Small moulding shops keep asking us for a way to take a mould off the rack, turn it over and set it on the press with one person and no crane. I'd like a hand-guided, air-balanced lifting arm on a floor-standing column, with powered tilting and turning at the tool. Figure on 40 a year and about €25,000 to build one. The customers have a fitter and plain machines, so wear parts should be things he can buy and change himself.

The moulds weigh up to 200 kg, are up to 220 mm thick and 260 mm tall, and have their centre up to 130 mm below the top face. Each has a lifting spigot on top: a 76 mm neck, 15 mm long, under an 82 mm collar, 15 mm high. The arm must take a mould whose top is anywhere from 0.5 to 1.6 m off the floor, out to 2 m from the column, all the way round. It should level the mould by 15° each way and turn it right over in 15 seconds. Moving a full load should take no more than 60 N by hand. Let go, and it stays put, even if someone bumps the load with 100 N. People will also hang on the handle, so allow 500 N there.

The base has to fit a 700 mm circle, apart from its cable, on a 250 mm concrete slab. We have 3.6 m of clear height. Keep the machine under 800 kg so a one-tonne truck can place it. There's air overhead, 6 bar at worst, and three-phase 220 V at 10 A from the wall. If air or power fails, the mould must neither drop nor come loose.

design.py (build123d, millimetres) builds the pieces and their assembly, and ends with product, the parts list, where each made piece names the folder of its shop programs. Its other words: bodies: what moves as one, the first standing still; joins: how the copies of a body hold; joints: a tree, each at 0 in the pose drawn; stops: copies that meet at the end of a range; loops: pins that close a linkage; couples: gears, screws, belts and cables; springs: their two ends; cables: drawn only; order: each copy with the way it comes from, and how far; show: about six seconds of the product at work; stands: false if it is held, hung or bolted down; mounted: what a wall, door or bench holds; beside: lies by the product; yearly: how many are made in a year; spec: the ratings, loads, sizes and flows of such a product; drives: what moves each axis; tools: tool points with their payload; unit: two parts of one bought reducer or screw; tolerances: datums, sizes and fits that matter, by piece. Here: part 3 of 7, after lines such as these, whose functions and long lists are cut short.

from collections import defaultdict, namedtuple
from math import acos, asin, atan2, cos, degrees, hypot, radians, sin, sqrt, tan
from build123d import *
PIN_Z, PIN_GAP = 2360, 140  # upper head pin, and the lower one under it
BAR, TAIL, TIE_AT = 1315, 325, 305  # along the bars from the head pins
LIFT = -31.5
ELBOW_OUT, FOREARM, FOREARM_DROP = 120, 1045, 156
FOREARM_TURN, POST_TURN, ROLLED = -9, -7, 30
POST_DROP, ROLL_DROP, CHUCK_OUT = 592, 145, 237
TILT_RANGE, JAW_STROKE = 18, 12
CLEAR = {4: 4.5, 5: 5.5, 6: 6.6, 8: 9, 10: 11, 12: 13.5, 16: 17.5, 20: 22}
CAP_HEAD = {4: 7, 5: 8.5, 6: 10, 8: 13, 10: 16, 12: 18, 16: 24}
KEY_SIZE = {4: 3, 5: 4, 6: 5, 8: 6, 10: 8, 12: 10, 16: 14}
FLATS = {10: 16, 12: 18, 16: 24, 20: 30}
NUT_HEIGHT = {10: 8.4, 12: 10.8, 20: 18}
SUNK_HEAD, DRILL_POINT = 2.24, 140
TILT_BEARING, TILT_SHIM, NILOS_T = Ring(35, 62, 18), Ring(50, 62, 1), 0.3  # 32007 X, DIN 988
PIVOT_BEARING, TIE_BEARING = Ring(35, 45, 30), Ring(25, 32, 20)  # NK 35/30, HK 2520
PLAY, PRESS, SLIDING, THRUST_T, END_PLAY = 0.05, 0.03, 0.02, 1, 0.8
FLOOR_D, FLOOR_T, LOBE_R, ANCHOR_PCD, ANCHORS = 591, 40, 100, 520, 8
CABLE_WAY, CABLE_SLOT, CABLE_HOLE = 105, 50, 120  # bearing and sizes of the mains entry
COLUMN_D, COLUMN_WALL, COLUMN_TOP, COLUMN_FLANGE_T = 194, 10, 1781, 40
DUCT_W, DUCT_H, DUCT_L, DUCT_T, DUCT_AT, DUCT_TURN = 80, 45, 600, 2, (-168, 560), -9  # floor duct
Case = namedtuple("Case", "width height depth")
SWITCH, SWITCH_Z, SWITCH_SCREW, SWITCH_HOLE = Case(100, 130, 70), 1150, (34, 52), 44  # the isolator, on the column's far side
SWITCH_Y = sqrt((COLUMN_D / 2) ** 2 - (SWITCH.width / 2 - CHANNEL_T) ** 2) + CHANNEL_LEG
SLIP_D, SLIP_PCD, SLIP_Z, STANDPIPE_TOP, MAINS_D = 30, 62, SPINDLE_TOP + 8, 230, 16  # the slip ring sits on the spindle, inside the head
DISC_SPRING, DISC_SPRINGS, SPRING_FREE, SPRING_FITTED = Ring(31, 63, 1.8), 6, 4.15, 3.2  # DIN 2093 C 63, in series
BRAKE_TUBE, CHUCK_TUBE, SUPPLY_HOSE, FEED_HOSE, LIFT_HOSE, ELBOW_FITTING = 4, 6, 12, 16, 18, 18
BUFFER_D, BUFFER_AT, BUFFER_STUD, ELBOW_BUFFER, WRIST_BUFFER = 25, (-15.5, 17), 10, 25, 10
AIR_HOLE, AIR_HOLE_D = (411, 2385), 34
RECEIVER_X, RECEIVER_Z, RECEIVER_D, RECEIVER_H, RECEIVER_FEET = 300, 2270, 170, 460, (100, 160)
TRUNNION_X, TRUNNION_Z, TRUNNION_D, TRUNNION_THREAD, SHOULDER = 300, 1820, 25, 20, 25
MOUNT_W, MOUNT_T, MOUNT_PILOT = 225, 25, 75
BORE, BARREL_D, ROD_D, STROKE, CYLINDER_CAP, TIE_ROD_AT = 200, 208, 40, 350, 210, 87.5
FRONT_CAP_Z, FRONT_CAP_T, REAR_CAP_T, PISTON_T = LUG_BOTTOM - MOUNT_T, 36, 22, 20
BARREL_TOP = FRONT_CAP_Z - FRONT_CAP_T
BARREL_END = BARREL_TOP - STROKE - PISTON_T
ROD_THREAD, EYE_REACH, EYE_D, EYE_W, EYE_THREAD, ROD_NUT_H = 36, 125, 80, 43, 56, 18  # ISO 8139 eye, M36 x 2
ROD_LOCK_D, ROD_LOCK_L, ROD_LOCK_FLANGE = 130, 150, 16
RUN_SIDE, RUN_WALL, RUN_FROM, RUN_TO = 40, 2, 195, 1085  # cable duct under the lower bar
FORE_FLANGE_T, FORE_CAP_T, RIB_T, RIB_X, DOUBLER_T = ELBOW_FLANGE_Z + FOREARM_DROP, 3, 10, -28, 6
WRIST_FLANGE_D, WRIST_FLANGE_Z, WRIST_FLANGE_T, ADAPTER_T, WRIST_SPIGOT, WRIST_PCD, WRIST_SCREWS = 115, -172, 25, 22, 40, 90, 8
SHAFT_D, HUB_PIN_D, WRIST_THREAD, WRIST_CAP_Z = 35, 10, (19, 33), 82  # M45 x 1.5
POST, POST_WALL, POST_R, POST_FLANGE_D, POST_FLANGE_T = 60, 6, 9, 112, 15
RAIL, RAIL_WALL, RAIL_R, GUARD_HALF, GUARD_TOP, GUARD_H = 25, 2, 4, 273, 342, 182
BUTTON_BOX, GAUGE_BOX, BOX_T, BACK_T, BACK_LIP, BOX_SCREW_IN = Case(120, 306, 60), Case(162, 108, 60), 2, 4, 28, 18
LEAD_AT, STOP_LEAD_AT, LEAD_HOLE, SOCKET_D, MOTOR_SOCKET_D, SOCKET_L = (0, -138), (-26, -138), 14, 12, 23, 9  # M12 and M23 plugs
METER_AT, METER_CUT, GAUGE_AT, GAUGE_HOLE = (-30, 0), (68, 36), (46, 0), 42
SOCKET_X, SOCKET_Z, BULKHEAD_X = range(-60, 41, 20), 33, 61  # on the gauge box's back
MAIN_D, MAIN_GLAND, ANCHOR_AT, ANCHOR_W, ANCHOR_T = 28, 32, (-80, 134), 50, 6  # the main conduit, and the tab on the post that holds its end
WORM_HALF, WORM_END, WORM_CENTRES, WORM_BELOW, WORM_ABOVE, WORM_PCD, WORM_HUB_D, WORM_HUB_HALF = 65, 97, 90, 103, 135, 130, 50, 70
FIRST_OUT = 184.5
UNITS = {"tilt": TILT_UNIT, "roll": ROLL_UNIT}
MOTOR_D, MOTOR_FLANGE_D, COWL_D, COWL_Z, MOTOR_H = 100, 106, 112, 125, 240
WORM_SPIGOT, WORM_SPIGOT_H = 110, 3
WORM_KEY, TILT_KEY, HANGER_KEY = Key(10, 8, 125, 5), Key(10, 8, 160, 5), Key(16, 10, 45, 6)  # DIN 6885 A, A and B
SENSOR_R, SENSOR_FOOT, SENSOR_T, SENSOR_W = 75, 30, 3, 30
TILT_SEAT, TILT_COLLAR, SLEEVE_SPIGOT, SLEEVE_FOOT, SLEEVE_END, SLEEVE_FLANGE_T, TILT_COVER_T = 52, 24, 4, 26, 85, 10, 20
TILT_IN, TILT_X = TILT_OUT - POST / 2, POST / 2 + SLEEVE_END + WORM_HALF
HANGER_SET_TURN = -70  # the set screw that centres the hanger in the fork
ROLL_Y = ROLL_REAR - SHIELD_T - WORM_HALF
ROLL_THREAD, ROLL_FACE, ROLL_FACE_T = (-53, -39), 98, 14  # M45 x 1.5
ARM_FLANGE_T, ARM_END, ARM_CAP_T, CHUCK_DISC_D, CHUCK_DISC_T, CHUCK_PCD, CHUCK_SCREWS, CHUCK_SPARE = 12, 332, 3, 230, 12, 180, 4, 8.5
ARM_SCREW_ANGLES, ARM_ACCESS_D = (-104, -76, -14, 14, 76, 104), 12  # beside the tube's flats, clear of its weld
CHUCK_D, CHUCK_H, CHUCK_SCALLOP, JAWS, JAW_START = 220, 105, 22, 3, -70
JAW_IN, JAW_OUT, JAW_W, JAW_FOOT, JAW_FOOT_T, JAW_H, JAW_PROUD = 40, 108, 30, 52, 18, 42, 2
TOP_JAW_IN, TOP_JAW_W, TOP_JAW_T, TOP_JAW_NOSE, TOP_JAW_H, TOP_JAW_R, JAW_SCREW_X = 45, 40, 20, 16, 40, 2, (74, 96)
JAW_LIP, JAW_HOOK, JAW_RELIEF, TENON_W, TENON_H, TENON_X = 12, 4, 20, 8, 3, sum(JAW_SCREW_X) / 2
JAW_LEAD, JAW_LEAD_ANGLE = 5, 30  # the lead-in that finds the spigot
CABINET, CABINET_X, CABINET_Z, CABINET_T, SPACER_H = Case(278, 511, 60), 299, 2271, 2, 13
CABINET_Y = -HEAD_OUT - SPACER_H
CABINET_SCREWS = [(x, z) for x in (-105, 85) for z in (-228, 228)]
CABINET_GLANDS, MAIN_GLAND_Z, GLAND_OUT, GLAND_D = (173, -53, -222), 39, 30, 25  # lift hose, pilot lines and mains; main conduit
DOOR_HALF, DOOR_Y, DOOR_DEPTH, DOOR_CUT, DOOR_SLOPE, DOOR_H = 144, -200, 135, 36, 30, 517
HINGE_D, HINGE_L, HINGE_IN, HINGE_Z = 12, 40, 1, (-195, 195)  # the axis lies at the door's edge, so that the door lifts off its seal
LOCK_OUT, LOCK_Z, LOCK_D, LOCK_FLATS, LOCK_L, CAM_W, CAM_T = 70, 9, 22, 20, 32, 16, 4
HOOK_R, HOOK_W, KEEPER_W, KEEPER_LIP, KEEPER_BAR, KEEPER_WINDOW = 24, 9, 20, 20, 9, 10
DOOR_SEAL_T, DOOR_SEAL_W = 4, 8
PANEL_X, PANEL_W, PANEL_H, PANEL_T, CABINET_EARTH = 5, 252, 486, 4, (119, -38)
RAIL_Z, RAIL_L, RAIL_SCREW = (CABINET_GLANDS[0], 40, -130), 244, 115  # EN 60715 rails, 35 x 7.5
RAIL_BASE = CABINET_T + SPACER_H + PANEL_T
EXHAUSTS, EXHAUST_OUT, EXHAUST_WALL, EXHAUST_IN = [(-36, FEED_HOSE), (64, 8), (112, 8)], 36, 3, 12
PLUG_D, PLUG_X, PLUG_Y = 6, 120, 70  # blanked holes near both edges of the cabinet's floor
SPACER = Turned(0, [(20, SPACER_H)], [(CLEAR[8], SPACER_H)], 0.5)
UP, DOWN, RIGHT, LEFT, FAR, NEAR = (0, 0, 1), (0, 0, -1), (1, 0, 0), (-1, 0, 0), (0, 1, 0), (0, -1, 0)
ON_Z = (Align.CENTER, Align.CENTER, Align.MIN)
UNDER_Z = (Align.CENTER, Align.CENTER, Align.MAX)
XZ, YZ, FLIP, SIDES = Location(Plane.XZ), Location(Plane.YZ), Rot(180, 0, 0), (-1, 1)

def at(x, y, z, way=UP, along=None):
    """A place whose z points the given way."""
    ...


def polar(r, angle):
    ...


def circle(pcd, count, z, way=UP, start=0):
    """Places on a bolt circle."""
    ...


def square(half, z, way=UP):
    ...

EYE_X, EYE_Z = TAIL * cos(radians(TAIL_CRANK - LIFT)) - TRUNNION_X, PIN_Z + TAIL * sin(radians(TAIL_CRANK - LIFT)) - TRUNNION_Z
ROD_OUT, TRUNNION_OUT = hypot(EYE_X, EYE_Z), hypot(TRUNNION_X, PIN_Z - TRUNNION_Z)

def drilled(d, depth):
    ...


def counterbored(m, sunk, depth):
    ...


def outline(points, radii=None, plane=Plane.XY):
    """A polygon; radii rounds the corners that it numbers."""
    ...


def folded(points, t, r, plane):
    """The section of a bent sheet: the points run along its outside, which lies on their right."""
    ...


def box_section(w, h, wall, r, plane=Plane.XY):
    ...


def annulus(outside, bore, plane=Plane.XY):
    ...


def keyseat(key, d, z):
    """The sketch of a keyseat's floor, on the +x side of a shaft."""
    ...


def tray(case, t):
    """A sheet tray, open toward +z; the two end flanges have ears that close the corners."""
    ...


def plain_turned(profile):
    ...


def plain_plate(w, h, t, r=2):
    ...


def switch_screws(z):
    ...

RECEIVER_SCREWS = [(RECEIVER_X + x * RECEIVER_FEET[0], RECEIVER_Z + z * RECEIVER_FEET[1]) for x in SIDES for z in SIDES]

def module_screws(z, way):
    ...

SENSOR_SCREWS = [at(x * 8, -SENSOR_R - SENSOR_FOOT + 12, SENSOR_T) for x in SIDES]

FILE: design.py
def make_chuck_arm():
    with BuildPart() as part:
        extrude(box_section(POST, POST, POST_WALL, POST_R), amount=ARM_END - ROLL_FACE - ARM_FLANGE_T)
    return part.part


def make_arm_cap():
    return plain_plate(POST, POST, ARM_CAP_T, POST_R)


def make_arm_rib():  # a driver reaches the arm's screws through its two holes
    reach, screws = (CHUCK_DISC_D - POST) / 2 - 6, [polar(WRIST_PCD / 2, a) for a in ARM_SCREW_ANGLES[-2:]]
    with BuildPart() as part:
        extrude(outline([(0, 0), (reach, 0), (reach, 8), (10, POST), (0, POST)]), amount=RIB_T)
        with Locations([(y - POST / 2, x + POST / 2, RIB_T) for x, y in screws]):
            drilled(ARM_ACCESS_D, RIB_T)
    return part.part


def make_chuck_disc():
    with BuildPart() as part:
        Cylinder(CHUCK_DISC_D / 2, CHUCK_DISC_T, align=ON_Z)
        with Locations(circle(CHUCK_PCD, CHUCK_SCREWS, CHUCK_DISC_T, start=45)):
            drilled(CLEAR[10], CHUCK_DISC_T)
        with Locations([(*polar(CHUCK_PCD / 2 + 8, a + k), CHUCK_DISC_T) for a in (0, 180) for k in (-20, 20)]):
            drilled(CHUCK_SPARE, CHUCK_DISC_T)
    return part.part

def make_top_jaw():
    """It lies along x from the chuck's axis; the nose at its inner end grips the mould's spigot, and its lip hooks under the spigot's collar."""
    with BuildPart() as part:
        extrude(outline([(TOP_JAW_IN, 0), (JAW_OUT, 0), (JAW_OUT, TOP_JAW_T), (TOP_JAW_IN + TOP_JAW_NOSE, TOP_JAW_T), (TOP_JAW_IN + TOP_JAW_NOSE, TOP_JAW_H),
                         (TOP_JAW_IN + JAW_LEAD, TOP_JAW_H), (TOP_JAW_IN, TOP_JAW_H - JAW_LEAD / tan(radians(JAW_LEAD_ANGLE)))],
                        {3: TOP_JAW_R}, Plane.XZ), amount=TOP_JAW_W / 2, both=True)
        with BuildSketch(Plane.XZ):
            with Locations((TOP_JAW_IN, TOP_JAW_H - JAW_LIP - JAW_RELIEF / 2)):
                RectangleRounded(2 * JAW_HOOK, JAW_RELIEF, TOP_JAW_R)
            with Locations((TENON_X, 0)):
                Rectangle(TENON_W, 2 * TENON_H)
        extrude(amount=TOP_JAW_W / 2, both=True, mode=Mode.SUBTRACT)
        with Locations([(x, 0, TOP_JAW_T) for x in JAW_SCREW_X]):
            counterbored(10, 10, TOP_JAW_T)
    return part.part


# ---------------------------------------------------------------- cabinet: the tray's z points out toward the door
AIR_INLET = (AIR_HOLE[0] - CABINET_X, AIR_HOLE[1] - CABINET_Z)
GROMMET = Pos(*AIR_INLET, CABINET_T)


def gland_places(out, heights=CABINET_GLANDS):
    return [at(-CABINET.width / 2 - out, z, GLAND_OUT, LEFT, NEAR) for z in heights]


EXHAUST_PLACES = [at(x, CABINET.height / 2, EXHAUST_OUT, FAR) for x, _ in EXHAUSTS]
TRAY_PLUGS = [at(s * PLUG_X, -CABINET.height / 2, GLAND_OUT, NEAR) for s in SIDES]


def door_plugs(z, way):
    return [at(s * PLUG_X, PLUG_Y, z, way) for s in SIDES]


def make_cabinet_tray():
    with BuildPart() as part:
        add(tray(CABINET, CABINET_T))
        with Locations([(x, z, CABINET_T) for x, z in CABINET_SCREWS]):
            drilled(CLEAR[8], CABINET_T)
        with Locations(GROMMET):
            drilled(AIR_HOLE_D, CABINET_T)
        with Locations(gland_places(0)):
            drilled(GLAND_D + 0.5, CABINET_T)
        with Locations(gland_places(0, [MAIN_GLAND_Z])):
            drilled(MAIN_GLAND + 0.5, CABINET_T)
        for place, (_, tube) in zip(EXHAUST_PLACES, EXHAUSTS):
            with Locations(place):
                drilled(tube + 2 * EXHAUST_WALL, CABINET_T)
        with Locations(TRAY_PLUGS):
            drilled(PLUG_D, CABINET_T)
    return part.part


def door_plan():
    cut = DOOR_CUT * tan(radians(DOOR_SLOPE))
    return [(-DOOR_HALF, DOOR_DEPTH), (-DOOR_HALF, cut), (DOOR_CUT - DOOR_HALF, 0), (DOOR_HALF - DOOR_CUT, 0), (DOOR_HALF, cut), (DOOR_HALF, DOOR_DEPTH)]


def make_cabinet_door():
    with BuildPart() as part:
        extrude(folded(door_plan(), CABINET_T, CABINET_T, Plane.XZ), amount=DOOR_H / 2, both=True)
        with BuildSketch(Plane(at(DOOR_HALF, LOCK_Z, DOOR_DEPTH - LOCK_OUT, RIGHT))):  # the cam lock's standard cut-out
            Circle(LOCK_D / 2 + 0.25)
            Rectangle(LOCK_FLATS + 0.4, 2 * LOCK_D, mode=Mode.INTERSECT)
        extrude(amount=-CABINET_T, mode=Mode.SUBTRACT)
    return part.part


def make_door_end():
    with BuildPart() as part:
        extrude(outline(door_plan(), {k: 2 * CABINET_T for k in range(1, 5)}), amount=CABINET_T)
        with Locations(door_plugs(CABINET_T, UP)):
            drilled(PLUG_D, CABINET_T)
    return part.part


KEEPER_X = LOCK_L + CAM_T / 2 - DOOR_HALF
KEEPER_CATCH = CABINET_Y - DOOR_Y + LOCK_OUT - HOOK_R + 0.3 - RAIL_BASE


def make_lock_keeper():
    """The hook passes through its window, straight behind the lock's axis, so that a pull on the door doesn't turn the lock."""
    with BuildPart() as part:
        extrude(folded([(-CABINET_T / 2, KEEPER_CATCH + KEEPER_BAR), (-CABINET_T / 2, 0), (KEEPER_LIP, 0)], CABINET_T, CABINET_T, Plane.YZ), amount=KEEPER_W / 2, both=True)
        with Locations((0, 0, KEEPER_CATCH)):
            Box(KEEPER_WINDOW, CABINET_T, HOOK_W + 3, align=UNDER_Z, mode=Mode.SUBTRACT)
    return part.part


RAIL_SCREWS = [(PANEL_X + s * RAIL_SCREW, z) for z in RAIL_Z for s in SIDES]


def make_mounting_panel():
    with BuildPart() as part:
        with BuildSketch():
            with Locations((PANEL_X, 0)):
                RectangleRounded(PANEL_W, PANEL_H, 5)
            for (x, y), width in ((AIR_INLET, AIR_HOLE_D + 10), (CABINET_EARTH, 24)):
                with Locations((x + PANEL_W / 2, y)):
                    SlotCenterToCenter(PANEL_W, width, mode=Mode.SUBTRACT)
        extrude(amount=PANEL_T)
        with Locations([(x, z, PANEL_T) for x, z in CABINET_SCREWS]):
            drilled(CLEAR[8], PANEL_T)
        with Locations([(x, z, PANEL_T) for x, z in RAIL_SCREWS]):
            drilled(4, PANEL_T)
    return part.part


def make_cabinet_spacer():
    return plain_turned(SPACER)


# ---------------------------------------------------------------- standard parts
def stacked(*rows):
    """Round steps on the z axis: (diameter, from, to)."""
    for d, low, high in rows:
        with Locations((0, 0, low)):
            Cylinder(d / 2, high - low, align=ON_Z)


def hexagon(flats, low, high, mode=Mode.ADD):
    with BuildSketch(Plane.XY.offset(low)) as sketch:
        RegularPolygon(flats / 2, 6, major_radius=False)
    extrude(sketch.sketch, amount=high - low, mode=mode)


def cap_screw(m, length):
    with BuildPart() as part:
        stacked((m, -length, 0), (CAP_HEAD[m], 0, m))
        hexagon(KEY_SIZE[m], 0.45 * m, m, Mode.SUBTRACT)
    return part.part


def sunk_screw(m, length):
    with BuildPart() as part:
        stacked((m, -length, 0))
        Cone(m / 2, SUNK_HEAD * m / 2, (SUNK_HEAD - 1) * m / 2, align=UNDER_Z)
        hexagon(0.65 * m, -0.44 * m, 0, Mode.SUBTRACT)
    return part.part


def button_screw(m, length):
    head = {4: 7.6, 5: 9.5, 6: 10.5}[m]
    with BuildPart() as part:
        stacked((m, -length, 0))
        Cone(head / 2, head / 4, 0.55 * m, align=ON_Z)
        hexagon(0.6 * m, 0.2 * m, m, Mode.SUBTRACT)
    return part.part


def hex_bolt(m, length):
    with BuildPart() as part:
        stacked((m, -length, 0))
        hexagon(FLATS[m], 0, 0.625 * m)
    return part.part


def hollow_bolt(m, length):
    """It takes a grease nipple in its head."""
    with BuildPart() as part:
        add(hex_bolt(m, length))
        with Locations((0, 0, 0.625 * m)):
            drilled(6, 8)
            drilled(4, length + m)
    return part.part


def stud(m, length, socket=0):
    with BuildPart() as part:
        stacked((m, -length, 0))
        if socket:
            hexagon(socket, -socket, 0, Mode.SUBTRACT)
    return part.part


def nut(m, flats=None, height=None):
    with BuildPart() as part:
        hexagon(flats or FLATS[m], 0, height or NUT_HEIGHT[m])
        Hole(m / 2)
    return part.part


def dome_nut():
    with BuildPart() as part:
        hexagon(FLATS[20], 0, 16)
        stacked((28.5, 16, 25.75))
        with Locations((0, 0, 25.75)):
            Sphere(14.25)
        Cylinder(10, 24, align=ON_Z, mode=Mode.SUBTRACT)
    return part.part


def ring(bore, outside, width):
    with BuildPart() as part:
        extrude(annulus(outside, bore), amount=width)
    return part.part


def lathed(points):
    with BuildPart() as part:
        revolve(outline(points, plane=Plane.XZ), Axis.Z)
    return part.part


def taper_bearing(size):
    """Cone with its rollers, and cup; the cup's back lies on z = 0."""
    r, out, h, cup = size.bore / 2, size.outside / 2, (size.outside - size.bore) / 2, 0.76 * size.width
    small, large = out - 0.32 * h, out - 0.12 * h
    cone = lathed([(r, 0.5), (small - PLAY, 0.5), (large - PLAY, cup), (r + 0.45 * h, cup), (r + 0.45 * h, size.width), (r, size.width)])
    return cone, lathed([(small, 0), (out, 0), (out, cup), (large, cup)])


def nilos_ring(size):
    """It is clamped behind the cone, and its lip lies on the cup's face."""
    r, out, lip = size.bore / 2, size.outside / 2 - 0.4, NILOS_T + 0.24 * size.width - 0.02
    return lathed([(r + PLAY, 0), (out, 0), (out, lip), (out - NILOS_T, lip), (out - NILOS_T, NILOS_T), (r + PLAY, NILOS_T)])


def disc_springs():
    """A stack in series as it is fitted; its outer edges bear on the cup and on the piston."""
    r, out, t, each_ = DISC_SPRING.bore / 2, DISC_SPRING.outside / 2, DISC_SPRING.width, SPRING_FITTED
    with BuildPart() as part:
        for k in range(DISC_SPRINGS):
            low, high = [(out, out - 2), (r, r + 2)][::(-1) ** k]
            face = [(low[0], 0), (low[1], 0), (high[1], each_ - t), (high[0], each_ - t)]
            revolve(outline([(x, k * each_ + z) for x, z in face + [(x, z + t) for x, z in face[::-1]]], plane=Plane.XZ), Axis.Z)
    return part.part


def buffer(height):
    """It stands on its stud."""
    with BuildPart() as part:
        stacked((8, -BUFFER_STUD, 0), (BUFFER_D, 0, height))
        fillet(part.edges().sort_by(Axis.Z)[-1], 2)
    return part.part


def lip_seal(size):
    r, out, w = size.bore / 2, size.outside / 2, size.width
    return lathed([(r + 1, 0), (out, 0), (out, w), (out - 2, w), (out - 2, 2), (r + 3, 2), (r + 2.5, w - 1), (r, w - 1), (r, w - 3)])


def locknut(size):
    """A pin wrench turns it by the holes in its face, and the screws between them lock its thread."""
    r, out = size.bore / 2, size.outside / 2
    with BuildPart() as part:
        revolve(outline([(r, 0), (out - 4, 0), (out, 3), (out, size.width), (r, size.width)], plane=Plane.XZ), Axis.Z)
        with Locations(circle(r + out, 4, size.width)):
            drilled(5, 7)
        with Locations(circle(r + out, 4, size.width, start=45)):
            drilled(3, 3)
    return part.part


def parallel_key(key, d):
    with BuildPart() as part:
        extrude(keyseat(key, d, 0), amount=key.height)
    return part.part


def square_key(key, d):
    with BuildPart() as part:
        with Locations((d / 2 - key.depth, 0, 0)):
            Box(key.height, key.width, key.length, align=(Align.MIN, Align.CENTER, Align.CENTER))
    return part.part


def o_ring(bore, cord):
    with BuildPart() as part:
        Torus((bore + cord) / 2, cord / 2)
    return part.part


def rounds(*rows, bore=0):
    with BuildPart() as part:
        stacked(*rows)
        if bore:
            Hole(bore / 2)
    return part.part


def cable_gland(thread_d, bore, shank=10):
    with BuildPart() as part:
        stacked((thread_d, -shank, 0), (thread_d + 3, 5, 13))
        hexagon(thread_d + 5, 0, 5)
        Hole(bore / 2)
    return part.part


MAIN_SHANK, MAIN_KNEE = 14, Pos(0, 0, 18) * Rot(0, 45, 0)
MAIN_MOUTH = MAIN_KNEE * Pos(0, 0, 30)


def conduit_elbow():
    with BuildPart() as part:
        hexagon(MAIN_GLAND + 5, 0, 5)
        stacked((MAIN_GLAND, -MAIN_SHANK, 0))
        for d, start, mode in ((MAIN_GLAND + 3, 5, Mode.ADD), (MAIN_D + 0.5, -MAIN_SHANK, Mode.SUBTRACT)):
            with BuildLine() as path:
                FilletPolyline((0, 0, start), MAIN_KNEE.position, MAIN_MOUTH.position, radius=24)
            with BuildSketch(Plane.XY.offset(start)) as section:
                Circle(d / 2)
            sweep(section.sketch, path.line, mode=mode)
    return part.part


def plug(thread_d, length):
    """It screws on its socket, which stands on z = 0."""
    with BuildPart() as part:
        stacked((thread_d + 4, 1, 14), (thread_d + 2, 14, length - 8), (0.75 * thread_d, length - 8, length))
        Cylinder(thread_d / 2, SOCKET_L, align=ON_Z, mode=Mode.SUBTRACT)
    return part.part


def isolator():
    """The case, which its lead enters from behind, and the handle that takes a padlock."""
    with BuildPart() as case:
        with BuildSketch():
            RectangleRounded(SWITCH.width, SWITCH.height, 8)
        extrude(amount=SWITCH.depth)
        Cylinder(SWITCH_HOLE / 2 + 3, 20, align=ON_Z, mode=Mode.SUBTRACT)
        with Locations(switch_screws(SWITCH.depth)):
            counterbored(5, SWITCH.depth - 6, SWITCH.depth)
    with BuildPart() as handle:
        stacked((58, SWITCH.depth, SWITCH.depth + 10))
        with Locations((0, 0, SWITCH.depth + 10)):
            Box(12, 58, 18, align=ON_Z)
        with Locations(at(6, 18, SWITCH.depth + 19, RIGHT)):
            drilled(8, 12)
    return case.part, handle.part


def grease_nipple():
    with BuildPart() as part:
        stacked((6, -6, 0), (4.5, 3, 7), (6.5, 7, 10))
        hexagon(7, 0, 3)
    return part.part


def earth_stud():
    with BuildPart() as part:
        stacked((12, 0, 3), (6, 3, 14))
        hexagon(10, 5, 10)
    return part.part


def cord_grip():
    """A split rubber block that fills the floor plate's slot and squeezes the mains lead."""
    with BuildPart() as part:
        Box(20, CABLE_SLOT + 2, FLOOR_T, align=ON_Z)
        with Locations(at(10, 0, 10, RIGHT)):
            drilled(MAINS_D - 0.5, 20)
    return part.part


def grommet(hole, length):
    return rounds((hole + 0.6, -length, 0), (hole + 4, 0, 2), bore=hole - 5)


def duct_bush():
    with BuildPart() as part:
        for side, r, amount in ((RUN_SIDE, 3 * RUN_WALL, 2), (RUN_SIDE - 2 * RUN_WALL + 0.4, 2 * RUN_WALL + 0.2, -12)):
            with BuildSketch():
                RectangleRounded(side, side, r)
            extrude(amount=amount)
        with BuildSketch():
            RectangleRounded(RUN_SIDE - 4 * RUN_WALL, RUN_SIDE - 4 * RUN_WALL, 2 * RUN_WALL)
        extrude(amount=RUN_SIDE, both=True, mode=Mode.SUBTRACT)
    return part.part


def elbow_mouth(tube):
    return at(ELBOW_FITTING, 0, tube / 2 + 7, RIGHT)


def elbow_fitting(m, tube):
    with BuildPart() as part:
        stacked((m, -6, 0), (m + 4, 0, tube + 10))
        with Locations(elbow_mouth(tube)):
            Cylinder(tube / 2 + 2.5, ELBOW_FITTING, align=UNDER_Z)
            drilled(tube + 0.2, ELBOW_FITTING)
        with Locations((0, 0, tube / 2 + 9)):
            drilled(m / 2, tube + 15)
    return part.part


def shoulder_screw():
    with BuildPart() as part:
        stacked((TRUNNION_THREAD, -SHOULDER - 27, -SHOULDER), (TRUNNION_D - PLAY, -SHOULDER, 0), (36, 0, 18))
        hexagon(12, 8, 18, Mode.SUBTRACT)
    return part.part


def slip_ring_stator():
    with BuildPart() as part:
        stacked((72, 0, 4), (50, 4, 60))
        Cylinder(SLIP_D / 2 + PLAY, 50, align=ON_Z, mode=Mode.SUBTRACT)
        with Locations(circle(SLIP_PCD, 4, 4)):
            drilled(CLEAR[5], 4)
    return part.part


def slip_ring_rotor():
    """Its square end sits loosely in the standpipe."""
    with BuildPart() as part:
        stacked((SLIP_D, 0, SLIP_Z - STANDPIPE_TOP + 49.8))
        with BuildSketch():
            RectangleRounded(RAIL - 2 * RAIL_WALL - 0.6, RAIL - 2 * RAIL_WALL - 0.6, 2.5)
            Circle(MAINS_D / 2 + 0.5, mode=Mode.SUBTRACT)
        extrude(amount=-25)
    return part.part


# ---------------------------------------------------------------- lift cylinder
PORT_Z = (FRONT_CAP_Z - FRONT_CAP_T / 2, BARREL_END - REAR_CAP_T / 2)
PORT_D = (26.4, 16.7)  # G3/4 and G3/8
G_QUARTER, G_HALF, TIE_ROD_IN = (13.2, 1.337), (21, 1.814), 14
VALVE_INLET, DESCENT_L = at(-30, 0, 16, LEFT), 50
SENSE_PORT = at(-CYLINDER_CAP / 2, 42, PORT_Z[0], LEFT, DOWN)  # for the transmitter
LIFT_SENSOR, LIFT_SENSOR_TURN = Case(20, STROKE + 11, 21), -15  # on the barrel's far side, so far round from its tie rod
ROD_LOCK_PORT = at(-ROD_LOCK_D / 2, 0, 30, LEFT, NEAR)
TIE_ROD_L = STROKE + PISTON_T + TIE_ROD_IN + REAR_CAP_T


def cylinder_caps(front):
    low, t, k = (BARREL_TOP, FRONT_CAP_T, 0) if front else (BARREL_END - REAR_CAP_T, REAR_CAP_T, 1)
    with BuildPart() as part:
        with BuildSketch(Plane.XY.offset(low)):
            RectangleRounded(CYLINDER_CAP, CYLINDER_CAP, 20)
        extrude(amount=t)
        with Locations(at(-CYLINDER_CAP / 2, 0, PORT_Z[k], LEFT)):
            drilled(PORT_D[k], 16)
            drilled(12, 45)
        with Locations(at(45 - CYLINDER_CAP / 2, 0, PORT_Z[k], UP if front else DOWN)):
            drilled(12, t)
        with Locations(square(TIE_ROD_AT, low + t)):
            drilled(16, t)
        if front:
            stacked((MOUNT_PILOT, FRONT_CAP_Z, FRONT_CAP_Z + 35))
            Hole((ROD_D + PLAY) / 2)
            with Locations(SENSE_PORT):
                drilled(10, 10)
                drilled(4, 50)
            with Locations(SENSE_PORT * at(0, 0, -48, RIGHT)):
                Cylinder(2, t, align=ON_Z, mode=Mode.SUBTRACT)
    return part.part


def rod_lock():
    """Springs clamp its jaws on the rod in both directions, and air opens them; its flange lies on z = 0."""
    with BuildPart() as part:
        with BuildSketch():
            RectangleRounded(CYLINDER_CAP, CYLINDER_CAP, 20)
        extrude(amount=ROD_LOCK_FLANGE)
        stacked((ROD_LOCK_D, 0, ROD_LOCK_L))
        Cylinder(MOUNT_PILOT / 2 + PLAY, 12, align=ON_Z, mode=Mode.SUBTRACT)
        Hole(ROD_D / 2 + 0.1)
        with Locations(square(TIE_ROD_AT, ROD_LOCK_FLANGE)):
            drilled(CLEAR[16], ROD_LOCK_FLANGE)
        with Locations(ROD_LOCK_PORT):
            drilled(10, 10)
    return part.part


def blocking_valve():
    """A banjo on the cylinder's port, with its inlet toward -x."""
    with BuildPart() as part:
        stacked((PORT_D[0], -14, 0), (32, 0, 30))
        with Locations(VALVE_INLET):
            Cylinder(14, -VALVE_INLET.position.X, align=UNDER_Z)
            drilled(12, -VALVE_INLET.position.X)
            drilled(G_HALF[0], 13)
        with Locations((0, 0, 22)):
            drilled(12, 36)
    return part.part


def descent_valve():
    """It screws into the blocking valve, and takes the lift hose; air that leaves too fast shuts its poppet."""
    with BuildPart() as part:
        stacked((G_HALF[0], -12, 0), (26, 10, DESCENT_L))
        hexagon(24, 0, 10)
        Hole(6)
        with Locations((0, 0, DESCENT_L)):
            drilled(LIFT_HOSE + 0.2, 20)
    return part.part


def lift_sensor():
    """It reads the piston's magnet through the barrel; z is the cylinder's axis, and two claws hold it to the tie rod on +x."""
    rod = hypot(TIE_ROD_AT, TIE_ROD_AT)
    with BuildPart() as part:
        with Locations(Rot(0, 0, LIFT_SENSOR_TURN) * Pos(BARREL_D / 2, 0, 0)):
            Box(LIFT_SENSOR.depth, LIFT_SENSOR.width, LIFT_SENSOR.height, align=(Align.MIN, Align.CENTER, Align.CENTER))
        with Locations([(rod, 0, s * LIFT_SENSOR.height / 3) for s in SIDES]):
            Cylinder(12, 16)
            with Locations((-6, -16, 0)):
                Box(10, 24, 16)
            Cylinder(8, 16, mode=Mode.SUBTRACT)
            Box(16, 12, 16, align=(Align.CENTER, Align.MIN, Align.CENTER), mode=Mode.SUBTRACT)
    return part.part


def piston_rod():
    shoulder = ROD_OUT - EYE_REACH - ROD_NUT_H
    with BuildPart() as part:
        stacked((BORE - 2 * PLAY, BARREL_TOP - PISTON_T, BARREL_TOP), (ROD_D, BARREL_TOP, shoulder), (ROD_THREAD, shoulder, shoulder + 72))
    return part.part


def rod_eye():
    with BuildPart() as part:
        stacked((56, -EYE_REACH, -EYE_REACH + 20), (48, -EYE_REACH + 20, -EYE_D / 2 + 8))
        Cylinder(EYE_D / 2, 30, rotation=(90, 0, 0))
        Cylinder(24, EYE_W, rotation=(90, 0, 0))
        Cylinder(PIVOT_BEARING.bore / 2, EYE_D, rotation=(90, 0, 0), mode=Mode.SUBTRACT)
        with Locations(at(0, 0, -EYE_REACH, DOWN)):
            drilled(ROD_THREAD, EYE_THREAD)
    return part.part


RECEIVER_AXIS, FILTER_W = RECEIVER_D / 2 + 14, 56
RECEIVER_PORTS = [(G_QUARTER, at(0, -RECEIVER_H / 2 - 12, RECEIVER_AXIS, NEAR)), (G_HALF, at(0, RECEIVER_H / 2 + 12, RECEIVER_AXIS, FAR, LEFT)),
                  (G_QUARTER, at(0, 130, RECEIVER_AXIS + RECEIVER_D / 2 + 12)), (G_HALF, at(-RECEIVER_D / 2 - 12, 0, RECEIVER_AXIS, LEFT))]
DRAIN_PORT, OUTLET_PORT, SAFETY_PORT, INLET_PORT = (place for _, place in RECEIVER_PORTS)
FILTER_INLET = Pos(0, 0, FILTER_W + 6)


def filter_regulator():
    """It screws into the receiver by its outlet, outside the cabinet; its knob points to +x, and its bowl drains toward -x."""
    with BuildPart() as part:
        stacked((G_HALF[0], -12, 0), (26, 0, 6))
        with Locations(at(0, 0, 6 + FILTER_W / 2, RIGHT)):
            Box(FILTER_W, FILTER_W, FILTER_W)
            stacked((40, 0, 90), (46, -125, 0), (12, -140, 0))
        with Locations(FILTER_INLET):
            drilled(G_HALF[0], 12)
            drilled(12, FILTER_W + 18)
    return part.part


def receiver_valve(height):
    with BuildPart() as part:
        stacked((G_QUARTER[0], -10, 0), (15, 7, height))
        hexagon(17, 0, 7)
    return part.part


def air_receiver():
    """It stands off the plate on two feet, which lie on z = 0."""
    r, half = RECEIVER_D / 2, RECEIVER_H / 2
    with BuildPart() as part:
        for y in SIDES:
            with Locations((0, y * RECEIVER_FEET[1], 0)):
                Box(2 * RECEIVER_FEET[0] + 24, 30, 4, align=ON_Z)
                Box(50, 30, 20, align=ON_Z)
        axis = Plane((0, 0, RECEIVER_AXIS), x_dir=RIGHT, z_dir=UP)
        for wall, mode in ((0, Mode.ADD), (2.5, Mode.SUBTRACT)):
            shell = outline([(0, wall - half), (r - wall, wall - half), (r - wall, half - wall), (0, half - wall)], {1: 50 - wall, 2: 50 - wall}, axis)
            revolve(shell, Axis(axis.origin, FAR), mode=mode)
        for (d, _), place in RECEIVER_PORTS:
            with Locations(place):
                Cylinder(d / 2 + 6, 14, align=UNDER_Z)
                drilled(d, 20)
        with Locations([(x - RECEIVER_X, z - RECEIVER_Z, 4) for x, z in RECEIVER_SCREWS]):
            drilled(CLEAR[8], 4)
    return part.part


# ---------------------------------------------------------------- worm units: z is the output axis, the worm lies along x above it (+y), the input is toward -x
FOOT_BOLTS = (WORM_CENTRES + 10, -72)
SENSOR_THREADS = [Pos(0, 0, s * WORM_HALF) * Rot(0, 90 - 90 * s, 0) * place * Pos(0, 0, -SENSOR_T) for place in SENSOR_SCREWS for s in SIDES]
MOTOR_LID = at(88, 0, 60, RIGHT)
MOTOR_SOCKETS = [(MOTOR_SOCKET_D, MOTOR_LID * Pos(0, -14, 0)), (SOCKET_D, MOTOR_LID * Pos(0, 16, 0))]
WORM_THREADS = [*circle(WORM_PCD, 8, WORM_HALF), *circle(WORM_PCD, 8, -WORM_HALF, DOWN)]


def worm_case(unit):
    mid, tall, adapter = (WORM_ABOVE - WORM_BELOW) / 2, WORM_ABOVE + WORM_BELOW, unit.first.half - FIRST_OUT
    with BuildPart() as part:
        with Locations((0, mid, 0)):
            Box(2 * WORM_END - 20, tall - 14, 84)
            with Locations([(0, 0, s * 51) for s in SIDES]):
                Box(2 * WORM_END - 8, tall, 22)
        with Locations([(x * (WORM_END - 16), y, s * 51.5) for x in SIDES for y in (WORM_ABOVE - 24, 22 - WORM_BELOW) for s in SIDES]):
            Box(32, 44, 27)
        Cylinder(80, 2 * WORM_HALF)
        stacked((WORM_SPIGOT, 0, WORM_HALF + WORM_SPIGOT_H))
        with Locations([(0, 12 - WORM_BELOW, 0)]):
            Box(40, 24, 2 * WORM_HALF)
        with Locations([(WORM_END - 10, -54, z) for z in range(-25, 26, 10)]):  # cooling fins
            Box(18, 76, 4)
        with Locations(at(WORM_END - 10, 2, 0, RIGHT)):  # rating plate
            Box(26, 38, 1, align=ON_Z)
        with Locations(at(WORM_END - 36, WORM_ABOVE - 7, 0, FAR)):  # breather
            stacked((14, 0, 8), (8, 8, 16))
        for x in SIDES:
            with BuildSketch(Plane(at(x * WORM_END, 0, 0, (x, 0, 0)))) as pockets:  # in the feet, round their bolts' bosses, and along the rails between them
                for middle, length, bolt in ((WORM_ABOVE - 24, 36, FOOT_BOLTS[0]), (22 - WORM_BELOW, 36, FOOT_BOLTS[1]), (15, 140, None)):
                    with Locations([(middle, s * 51) for s in SIDES]):
                        RectangleRounded(length, 17, 2)
                    if bolt:
                        with Locations([(bolt, s * 51) for s in SIDES]):
                            Circle(10, mode=Mode.SUBTRACT)
            extrude(pockets.sketch, amount=-8, mode=Mode.SUBTRACT)
        with Locations(at(0, WORM_CENTRES, 0, RIGHT)):
            stacked((74, 0, WORM_END), (84, -WORM_END - 14, 0), (62, adapter, -WORM_END), (unit.first.boss, adapter, adapter + 9))
            with Locations([at(*polar(unit.first.boss / 2 - 6, a), adapter + 9) for a in range(45, 360, 90)]):  # the adapter's screw heads
                Cylinder(5, 6, align=ON_Z)
            with Locations(square(28, WORM_END - 12)):
                Cylinder(7, 12, align=ON_Z)
            with Locations(square(28, WORM_END)):
                drilled(7, 8)
            with Locations((0, 0, WORM_END)):
                drilled(64, 3)
            with Locations((0, 0, 80)):
                drilled(30 + 2 * PLAY, FIRST_OUT + 80)
            Cylinder(24, 130, mode=Mode.SUBTRACT)
        with Locations(at(WORM_END - 10, 38, 0, RIGHT)):  # oil plug
            Cylinder(10, 6, align=ON_Z)
            Cylinder(4, 6, align=ON_Z, mode=Mode.SUBTRACT)
        with Locations([(0, WORM_ABOVE - 7, z) for z in range(-30, 31, 12)]):  # ribs over the worm
            Box(2 * WORM_END - 30, 10, 4)
        with Locations([(x * (WORM_END - 10), 16, z) for x in SIDES for z in (-34, 34)]):  # ribs beside the feet
            Box(10, 70, 4)
        with Locations([at(x * WORM_END, y, s * 51, (x, 0, 0)) for x in SIDES for y in FOOT_BOLTS for s in SIDES]):
            drilled(13, 12)
        Cylinder(unit.large.room / 2, 72, mode=Mode.SUBTRACT)
        Hole(WORM_HUB_D / 2 + PLAY)
        with Locations(WORM_THREADS):
            drilled(10, 20)
        with Locations(SENSOR_THREADS):
            drilled(5, 12)
    return part.part


def worm_wheel(unit):
    """The bronze wheel on its hollow output shaft; teeth are not drawn."""
    with BuildPart() as part:
        stacked((WORM_HUB_D, -WORM_HUB_HALF, WORM_HUB_HALF), (unit.large.d, -unit.large.face / 2, unit.large.face / 2), (62, -35.8, 35.8))
        Hole(SHAFT_D / 2)
        Box(SHAFT_D / 2 + WORM_KEY.height - WORM_KEY.depth + 0.3, WORM_KEY.width, 2 * WORM_HUB_HALF, align=(Align.MIN, Align.CENTER, Align.CENTER),
            mode=Mode.SUBTRACT)
    return part.part


def middle_shaft(unit):
    """The large stage's worm, with the small stage's wheel on its end."""
    worm, wheel = 2 * WORM_CENTRES - unit.large.d - 1, unit.small
    return rounds((30, -FIRST_OUT - unit.first.half, 79.8), (worm, -45, 45), (wheel.d, -FIRST_OUT - wheel.face / 2, -FIRST_OUT + wheel.face / 2))


def first_case(unit):
    """The small stage: x is its output axis, and its worm stands along z at +y."""
    case = unit.first
    w, h, end, worm = case.half, case.height / 2, case.length / 2, 2 * case.centres - unit.small.d - 1
    with BuildPart() as part:
        with Locations((0, case.mid, 0)):
            Box(2 * w - 22, case.height - 10, case.length - 10)
            with Locations([(x * (w - 10), y * (h - 10), z * (end - 9)) for x in SIDES for y in SIDES for z in SIDES]):
                Box(14, 20, 18)
            with Locations([(0, y * (h - 7), z * (end - 11)) for y in SIDES for z in SIDES]):
                Box(2 * w - 20, 10, 8)
            with Locations([(0, y * (h - 7), z * 22) for y in SIDES for z in SIDES]):  # cross ribs
                Box(2 * w - 20, 10, 3)
            with Locations([at(x * (w - 9), y * h, z * (end - 12), (0, y, 0)) for x in SIDES for y in SIDES for z in SIDES]):  # the feet's bolt holes
                drilled(case.bolt, 10)
            with Locations(at(0, 5 - h, 0, NEAR)):  # oil plug
                Cylinder(9, 3, align=ON_Z)
                Cylinder(4, 3, align=ON_Z, mode=Mode.SUBTRACT)
        Cylinder(case.boss / 2, 2 * w, rotation=(0, 90, 0))
        with Locations((0, case.centres, 0)):
            stacked((case.neck, -end, case.seat - 8), (MOTOR_FLANGE_D - 12, case.seat - 8, case.seat))
            with Locations((0, 0, case.seat)):
                drilled(worm + 2 * PLAY, case.seat + end - 6)
        Cylinder(unit.small.room / 2, 40, rotation=(0, 90, 0), mode=Mode.SUBTRACT)
        Cylinder(15 + PLAY, 2 * w, rotation=(0, 90, 0), mode=Mode.SUBTRACT)
        if case.relief:  # two unused feet come milled flush, where the roll unit swings past
            with Locations((0, case.mid + h, 0)):
                Box(2 * w, case.relief, end, align=(Align.CENTER, Align.MAX, Align.MAX), mode=Mode.SUBTRACT)
    return part.part


def input_worm(unit):
    case = unit.first
    with BuildPart() as part:
        stacked((2 * case.centres - unit.small.d - 1, 6.2 - case.seat - case.length / 2, -1))
        drilled(11, 26)
        Box(7.3, 4, 26, align=(Align.MIN, Align.CENTER, Align.MAX), mode=Mode.SUBTRACT)
    return part.part


def motor_frame():
    """The terminal box lies toward +x; its lid carries the sockets for power and signals."""
    with BuildPart() as part:
        stacked((MOTOR_FLANGE_D, 0, 14), (MOTOR_D - 12, 14, COWL_Z), (84, COWL_Z, COWL_Z + 55))
        with Locations((0, 0, 22)):
            with PolarLocations(MOTOR_D / 2 - 4, 24):
                Box(8, 3, COWL_Z - 22, align=ON_Z)
        with PolarLocations(MOTOR_D / 2 - 5, 4, 45):  # pads for the feet
            Box(10, 12, COWL_Z - 10, align=ON_Z)
        with Locations([Rot(0, 0, a) * at(MOTOR_D / 2, 0, z, RIGHT) for a in range(45, 360, 90) for z in (36, COWL_Z - 24)]):
            drilled(5, 6)
        with Locations([at(*polar(MOTOR_D / 2 - 2, a), 14) for a in (90, 180, 270)]):  # the flange's screw heads
            Cylinder(4, 5, align=ON_Z)
        with Locations(at(0, MOTOR_D / 2, (COWL_Z + 14) / 2, FAR)):  # rating plate
            Box(30, 70, 2)
        with Locations(MOTOR_LID):
            Box(66, 74, 46, align=UNDER_Z)
            Box(68, 76, 12, align=UNDER_Z)
            with GridLocations(56, 64, 2, 2):
                Cylinder(3.5, 2, align=ON_Z)
        for d, place in MOTOR_SOCKETS:
            with Locations(place):
                Cylinder(d / 2, SOCKET_L, align=ON_Z)
        with Locations((0, 0, COWL_Z - 12)):
            drilled(52, COWL_Z - 32)
        Hole(7.5 + PLAY)
    return part.part

def motor_cowl():
    """It covers the spring brake, the fan and the encoder; the fan draws through the slots in its top."""
    r, lip = COWL_D / 2, MOTOR_D / 2
    with BuildPart() as part:
        add(lathed([(lip, COWL_Z - 8), (r, COWL_Z - 8), (r, MOTOR_H - 10), (r - 10, MOTOR_H), (0, MOTOR_H), (0, MOTOR_H - 1.5), (r - 10.5, MOTOR_H - 1.5),
                    (r - 1.5, MOTOR_H - 10.5), (r - 1.5, COWL_Z), (lip, COWL_Z)]))
        with Locations((0, 0, MOTOR_H)):
            with PolarLocations(29, 18):
                Box(24, 4, 2, align=UNDER_Z, mode=Mode.SUBTRACT)
        with Locations([Rot(0, 0, a) * at(r - 1, 0, COWL_Z - 1, RIGHT) for a in range(45, 360, 90)]):  # screw heads
            Cylinder(3.5, 3.5, align=ON_Z)
    return part.part


def motor_rotor():
    with BuildPart() as part:
        stacked((11, -23, 0), (15, 0, COWL_Z + 85), (51, 21, COWL_Z - 13), (90, COWL_Z + 62, COWL_Z + 80))
        with Locations((0, 0, -4)):
            Box(7, 4, 16, align=(Align.MIN, Align.CENTER, Align.MAX))
    return part.part


def dial(d, z, ticks, span, bore=0):
    """A face with engraved ticks, which lie evenly about its top."""
    with BuildPart() as part:
        add(rounds((d, z, z + 1), bore=bore))
        with Locations((0, 0, z + 1)):
            with PolarLocations(0.42 * d, ticks, 90 - span / 2, span, endpoint=span < 360):
                Box(0.1 * d, 0.6, 0.3, align=UNDER_Z, mode=Mode.SUBTRACT)
    return part.part


def angle_gauge():
    """Case with its magnetic foot, face and pendulum pointer."""
    with BuildPart() as case:
        stacked((84, 0, 18))
        with Locations((0, -30, 0)):
            Box(88, 28, 18, align=ON_Z)
            with GridLocations(66, 1, 2, 1):  # screw heads
                Cylinder(3.5, 19.5, align=ON_Z)
        with Locations((0, 0, 18)):
            drilled(70, 4)
            drilled(8, 6)
    with BuildPart() as pointer:
        extrude(outline([(0, 31), (-2, 6), (-10, -6), (0, -16), (10, -6), (2, 6)], plane=Plane.XY.offset(15)), amount=1.5)
        stacked((3, 14, 15), (8, 12, 14))
    return case.part, dial(70, 14, 36, 360, 3), pointer.part


# ---------------------------------------------------------------- chuck: z runs from its mounting face toward the jaws
JAW_FOOT_Z, JAW_LUG = CHUCK_H + JAW_PROUD - JAW_H, 16
CHUCK_THREADS = circle(CHUCK_PCD, CHUCK_SCREWS, 0, DOWN, 45)
CHUCK_PORTS = [Rot(0, 0, a) * at(CHUCK_D / 2, 0, ELBOW_FITTING + 1, RIGHT, DOWN) for a in (35, 65)]  # open and close
# Two sensors each measure a jaw's travel on a ramp under its foot, which covers them over the whole stroke
SENSED, SENSED_R, RAMP_FROM, RAMP_SLOPE, RAMP_W = (0, 2), 88, 82, 0.1, 14
PILOT_SOCKETS = [at(0, s * ELBOW_FITTING, CHUCK_TUBE + 14, (0, s, 0)) for s in (1, -1)]  # on the opening port's tee and on the check valve; they face each other
JAW_SENSORS = [Rot(0, 0, JAW_START + 360 * k / JAWS) * at(SENSED_R, 0, JAW_FOOT_Z - 6, DOWN) for k in SENSED]


def chuck_body():
    with BuildPart() as part:
        Cylinder(CHUCK_D / 2, CHUCK_H, align=ON_Z)
        for k in range(JAWS):
            turn = Rot(0, 0, JAW_START + 360 * k / JAWS)
            with Locations(turn * Pos(JAW_IN - JAW_STROKE - 2, 0, JAW_FOOT_Z - PLAY)):
                Box(CHUCK_D, JAW_W + 2 * PLAY, CHUCK_H, align=(Align.MIN, Align.CENTER, Align.MIN), mode=Mode.SUBTRACT)
                Box(CHUCK_D, JAW_FOOT + 2 * PLAY, JAW_FOOT_T + 2 * PLAY, align=(Align.MIN, Align.CENTER, Align.MIN), mode=Mode.SUBTRACT)
            with Locations(turn * Pos(JAW_IN - JAW_STROKE, 0, JAW_FOOT_Z - 9)):
                Box(JAW_LUG + JAW_STROKE, JAW_LUG + 1, 10, align=(Align.MIN, Align.CENTER, Align.MIN), mode=Mode.SUBTRACT)
            with Locations(turn * Pos(CHUCK_D / 2, 0, 6)):  # sensor groove
                Box(2 * (CHUCK_D / 2 + 9 - SENSED_R if k in SENSED else 16), 20, JAW_FOOT_Z - 12, align=ON_Z, mode=Mode.SUBTRACT)
            scallop = outline([(62, -14), (62, 14), (CHUCK_D / 2, 60), (CHUCK_D, 60), (CHUCK_D, -60), (CHUCK_D / 2, -60)],
                              plane=Plane(turn * Rot(0, 0, 60) * Pos(0, 0, CHUCK_H)))
            extrude(scallop, amount=CHUCK_SCALLOP, dir=DOWN, mode=Mode.SUBTRACT)
        with Locations(CHUCK_THREADS):
            drilled(10, 22)
        with Locations(JAW_SENSORS):
            drilled(8, 6)
        with Locations(CHUCK_PORTS):
            drilled(10, 10)
            drilled(4, 45)
    return part.part


def base_jaw():
    length, start = JAW_OUT - JAW_IN, (Align.MIN, Align.CENTER, Align.MIN)
    with BuildPart() as part:
        with Locations((JAW_IN, 0, JAW_FOOT_Z)):
            Box(length, JAW_W, JAW_H, align=start)
            with Locations((4, 0, 0)):
                Box(length - 4, JAW_FOOT, JAW_FOOT_T, align=start)
            with Locations((0, 0, -8)):
                Box(JAW_LUG, JAW_LUG, 8, align=start)
        with Locations((TENON_X, 0, CHUCK_H + JAW_PROUD)):
            Box(TENON_W - PLAY, JAW_W, TENON_H - 0.5, align=ON_Z)
        with Locations([(x, 0, CHUCK_H + JAW_PROUD) for x in JAW_SCREW_X]):
            drilled(10, 20)
        ramp = outline([(RAMP_FROM, JAW_FOOT_Z), (JAW_OUT, JAW_FOOT_Z), (JAW_OUT, JAW_FOOT_Z + RAMP_SLOPE * (JAW_OUT - RAMP_FROM))], plane=Plane.XZ)
        extrude(ramp, amount=RAMP_W / 2, both=True, mode=Mode.SUBTRACT)
        with Locations(at(JAW_OUT, 0, JAW_FOOT_Z + JAW_FOOT_T / 2, RIGHT)):  # grease nipple, sunk in its end
            drilled(8, 4)
            with Locations((0, 0, -4)):
                Cylinder(2.5, 4, align=ON_Z)
    return part.part


def chuck_fitting(pilot, valve=False):
    """A banjo with a socket for the pilot tube. In the tee that is open to the port; in the check valve it leads to the piston that lifts the ball."""
    main = elbow_mouth(CHUCK_TUBE)
    low, high = main.position.Z, pilot.position.Z
    with BuildPart() as part:
        stacked((10, -6, 0), (17, 0, high + 10) if valve else (14, 0, high + 6))
        for place, tube in ((main, CHUCK_TUBE), (pilot, BRAKE_TUBE)):
            with Locations(place):
                Cylinder(tube / 2 + 2.5, ELBOW_FITTING, align=UNDER_Z)
                drilled(tube + 0.2, ELBOW_FITTING)
        for bottom, top in ((-6, low + 4), (high - 3, high + 3)) if valve else ((-6, high + 3),):
            with Locations((0, 0, top)):
                drilled(7, top - bottom)
    return part.part


# ---------------------------------------------------------------- controls
def push_button(cap, height):
    """A 22 mm operator with its contact block; the panel's face is z = 0."""
    with BuildPart() as part:
        stacked((22, -14, 0), (20, -42, -14), (29, 0, 6), (22, 6, height - 5), (cap, height - 5, height))
        fillet(part.edges().sort_by(Axis.Z)[-1], 3)
    return part.part


def bus_module():
    """It lies inside the gauge box's back, and its sockets stand through it."""
    with BuildPart() as part:
        with Locations(((SOCKET_X[0] + SOCKET_X[-1]) / 2, SOCKET_Z + 2, BACK_T)):
            Box(SOCKET_X[-1] - SOCKET_X[0] + 18, 26, 30, align=ON_Z)
        with Locations([(x, SOCKET_Z, 0) for x in SOCKET_X]):
            stacked((LEAD_HOLE - 0.4, 0, BACK_T), (SOCKET_D, -SOCKET_L, 0))
        with Locations(module_screws(BACK_T, DOWN)):
            drilled(4, 10)
    return part.part


def load_meter():
    with BuildPart() as part:
        Box(METER_CUT[0] + 6, METER_CUT[1] + 8, 4, align=ON_Z)
        Box(*METER_CUT, 45, align=UNDER_Z)
        with Locations((8, 6, 4)):
            Box(40, 18, 2, mode=Mode.SUBTRACT)
    return part.part


def pressure_gauge():
    with BuildPart() as part:
        stacked((GAUGE_HOLE, -28, 0), (52, 0, 7))
        with Locations((0, 0, 7)):
            drilled(42, 3)
    return part.part


def mounting_rail():
    with BuildPart() as part:
        half = [(13.5, 0), (13.5, 6.5), (17.5, 6.5), (17.5, 7.5), (12.5, 7.5), (12.5, 1)]
        extrude(outline([*half, *((-y, z) for y, z in half[::-1])], plane=Plane.YZ), amount=RAIL_L / 2, both=True)
        with Locations([(s * RAIL_SCREW, 0, 1) for s in SIDES]):
            drilled(CLEAR[4], 1)
    return part.part


def rail_device(w, h, d):
    """A housing that clips over the rail, with terminal steps above and below."""
    with BuildPart() as part:
        with Locations((0, 0, 4)):
            Box(w, h, d, align=ON_Z)
            with Locations([(0, s * h / 2, d) for s in SIDES]):
                Box(w, h / 3, d / 3, mode=Mode.SUBTRACT)
        Box(w, 35, 7.5, align=ON_Z, mode=Mode.SUBTRACT)
        with Locations([(0, s * 16, 4) for s in SIDES]):
            Box(w, 4, 2.5, align=ON_Z)
    return part.part


PILOT_OUTLET, PILOT_INLET = at(-62, 0, 25, LEFT), at(54, 0, 56)
PILOT_EXHAUST = at(-16, 50, EXHAUST_OUT - RAIL_BASE, FAR)


def pilot_regulator(size):
    """With straight push-in fittings in its outlet and its exhaust, and an elbow in its inlet."""
    with BuildPart() as part:
        add(rail_device(*size))
        for place, hose, length in ((PILOT_OUTLET, LIFT_HOSE, 26), (PILOT_INLET, FEED_HOSE, 44), (PILOT_EXHAUST, FEED_HOSE, 12)):
            with Locations(place):
                Cylinder(hose / 2 + 4, length, align=UNDER_Z)
        with Locations(at(PILOT_INLET.position.X, 0, PILOT_OUTLET.position.Z, RIGHT)):
            Cylinder(11, 18, align=UNDER_Z)
        for place, hose in ((PILOT_OUTLET, LIFT_HOSE), (PILOT_INLET, FEED_HOSE), (PILOT_EXHAUST, FEED_HOSE)):
            with Locations(place):
                drilled(hose + 0.2, 18)
    return part.part


def exhaust_bulkhead(tube):
    """A push-in socket inside the cabinet's wall, and a sintered silencer outside it."""
    d = tube + 2 * EXHAUST_WALL
    with BuildPart() as part:
        stacked((d, -EXHAUST_IN, 0), (d, 5, tube + 14))
        hexagon(d + 3, 0, 5)
        with Locations(at(0, 0, -EXHAUST_IN, DOWN)):
            drilled(tube + 0.2, EXHAUST_IN + tube + 11)
    return part.part


def door_seal():
    with BuildPart() as part:
        with BuildSketch():
            RectangleRounded(CABINET.width + 2 * DOOR_SEAL_T, CABINET.height + 2 * DOOR_SEAL_T, DOOR_SEAL_T)
            Rectangle(CABINET.width, CABINET.height, mode=Mode.SUBTRACT)
        extrude(amount=DOOR_SEAL_W)
    return part.part


def door_hinge():
    """The fixed half with its leaf and pin, and the door's barrel."""
    reach = DOOR_HALF + HINGE_D / 2 - CABINET.width / 2
    with BuildPart() as fixed:
        stacked((HINGE_D - 0.6, -HINGE_L, 0), (7 - PLAY, 0, 25))
        extrude(outline([(0, 0), (4, 4), (4, 22), (-reach, 22), (-reach, 9), (-3, 9), (-3, 0)]), amount=HINGE_L, dir=DOWN)
    with BuildPart() as moving:
        stacked((HINGE_D, 0, HINGE_L))
        Cylinder(3.5, 27, align=ON_Z, mode=Mode.SUBTRACT)
    return fixed.part, moving.part


LOCK_SCREW = at(0, 0, -LOCK_L - CAM_T, DOWN)


def door_lock():
    """Barrel, wing knob with its keyway, and the hook on the knob's square end, which is concentric with it; a quarter turn locks it."""
    with BuildPart() as knob:
        stacked((12, -LOCK_L, 4), (18, 4, 8))
        with Locations((0, 0, 8)):
            Box(6, 34, 12, align=ON_Z)
            Cylinder(7, 12, align=ON_Z)
            Box(1.5, 7, 12, align=ON_Z, mode=Mode.SUBTRACT)
        with Locations((0, 0, -LOCK_L)):
            Box(8, 8, CAM_T, align=UNDER_Z)
        with Locations(LOCK_SCREW):
            drilled(5, 12)
    with BuildPart() as cam:
        with BuildSketch(Plane.XY.offset(-LOCK_L)):
            Circle(HOOK_R + HOOK_W)
            Circle(HOOK_R, mode=Mode.SUBTRACT)
            Polygon((0, 0), polar(2 * HOOK_R, 245), polar(2 * HOOK_R, 315), align=None, mode=Mode.INTERSECT)
            Circle(10)
            Rectangle(HOOK_R + HOOK_W, CAM_W, rotation=320, align=(Align.MIN, Align.CENTER))
            Rectangle(8, 8, mode=Mode.SUBTRACT)
        extrude(amount=-CAM_T)
    with BuildPart() as barrel:
        stacked((LOCK_D, -LOCK_L, 0))
        Box(2 * LOCK_D, LOCK_FLATS, LOCK_L, align=UNDER_Z, mode=Mode.INTERSECT)
        stacked((28, 0, 4))
        Hole(6 + PLAY / 2)
    return barrel.part, knob.part, cam.part


WORLD = Location()
DUCT, SLEW, ISOLATOR = Pos(*DUCT_AT, 0) * Rot(0, 0, DUCT_TURN), Pos(0, 0, COLUMN_TOP), at(0, SWITCH_Y, SWITCH_Z, FAR, LEFT)
UPPER, LOWER = (Pos(0, 0, z) * Rot(0, LIFT, 0) for z in (PIN_Z, PIN_Z - PIN_GAP))
TIE = Pos((UPPER * Pos(-TIE_AT, 0, 0)).position)
CYLINDER = Pos(TRUNNION_X, 0, TRUNNION_Z) * Rot(0, degrees(atan2(EYE_X, EYE_Z)), 0)
ELBOW = Pos((LOWER * Pos(-BAR, 0, 0)).position) * Pos(-ELBOW_OUT, 0, 0)
ELBOW_TURNED = ELBOW * Rot(0, 0, FOREARM_TURN)
FORE = ELBOW_TURNED * Pos(0, 0, -FOREARM_DROP)
WRIST = FORE * Pos(FOREARM, 0, 0)
WRIST_TURNED = WRIST * Rot(0, 0, POST_TURN - FOREARM_TURN)
TOOL = WRIST_TURNED * Pos(0, 0, -POST_DROP)
TILT = TOOL * at(0, 0, 0, LEFT, UP)
SLEEVE = TILT * Pos(0, 0, POST / 2) * Rot(0, 0, 90)
HANGER_SET = TILT * Rot(0, 0, HANGER_SET_TURN) * at((TILT_SEAT - PLAY) / 2 + 12, 0, 0, RIGHT)
ROLL = TOOL * at(0, 0, -ROLL_DROP, FAR, UP)
ARM = ROLL * Rot(0, 0, ROLLED)
CHUCK = ARM * at(-POST / 2 - CHUCK_DISC_T, 0, CHUCK_OUT, LEFT)
JAW_FRAMES = [CHUCK * Rot(0, 0, JAW_START + 360 * k / JAWS) for k in range(JAWS)]
GEARS = [TOOL * at(-TILT_X, 0, 0, RIGHT), TOOL * at(0, ROLL_Y, -ROLL_DROP, FAR, LEFT)]
FIRSTS = [gear * at(-FIRST_OUT, WORM_CENTRES, 0, FAR, way) for gear, way in zip(GEARS, (LEFT, RIGHT))]
MOTORS = [first * Pos(0, unit.first.centres, unit.first.seat) * Rot(0, 0, turn) for first, unit, turn in zip(FIRSTS, UNITS.values(), (90, 0))]
GEAR_FACES = [gear * Pos(0, 0, -WORM_HALF) * Rot(0, 180, 0) for gear in GEARS]
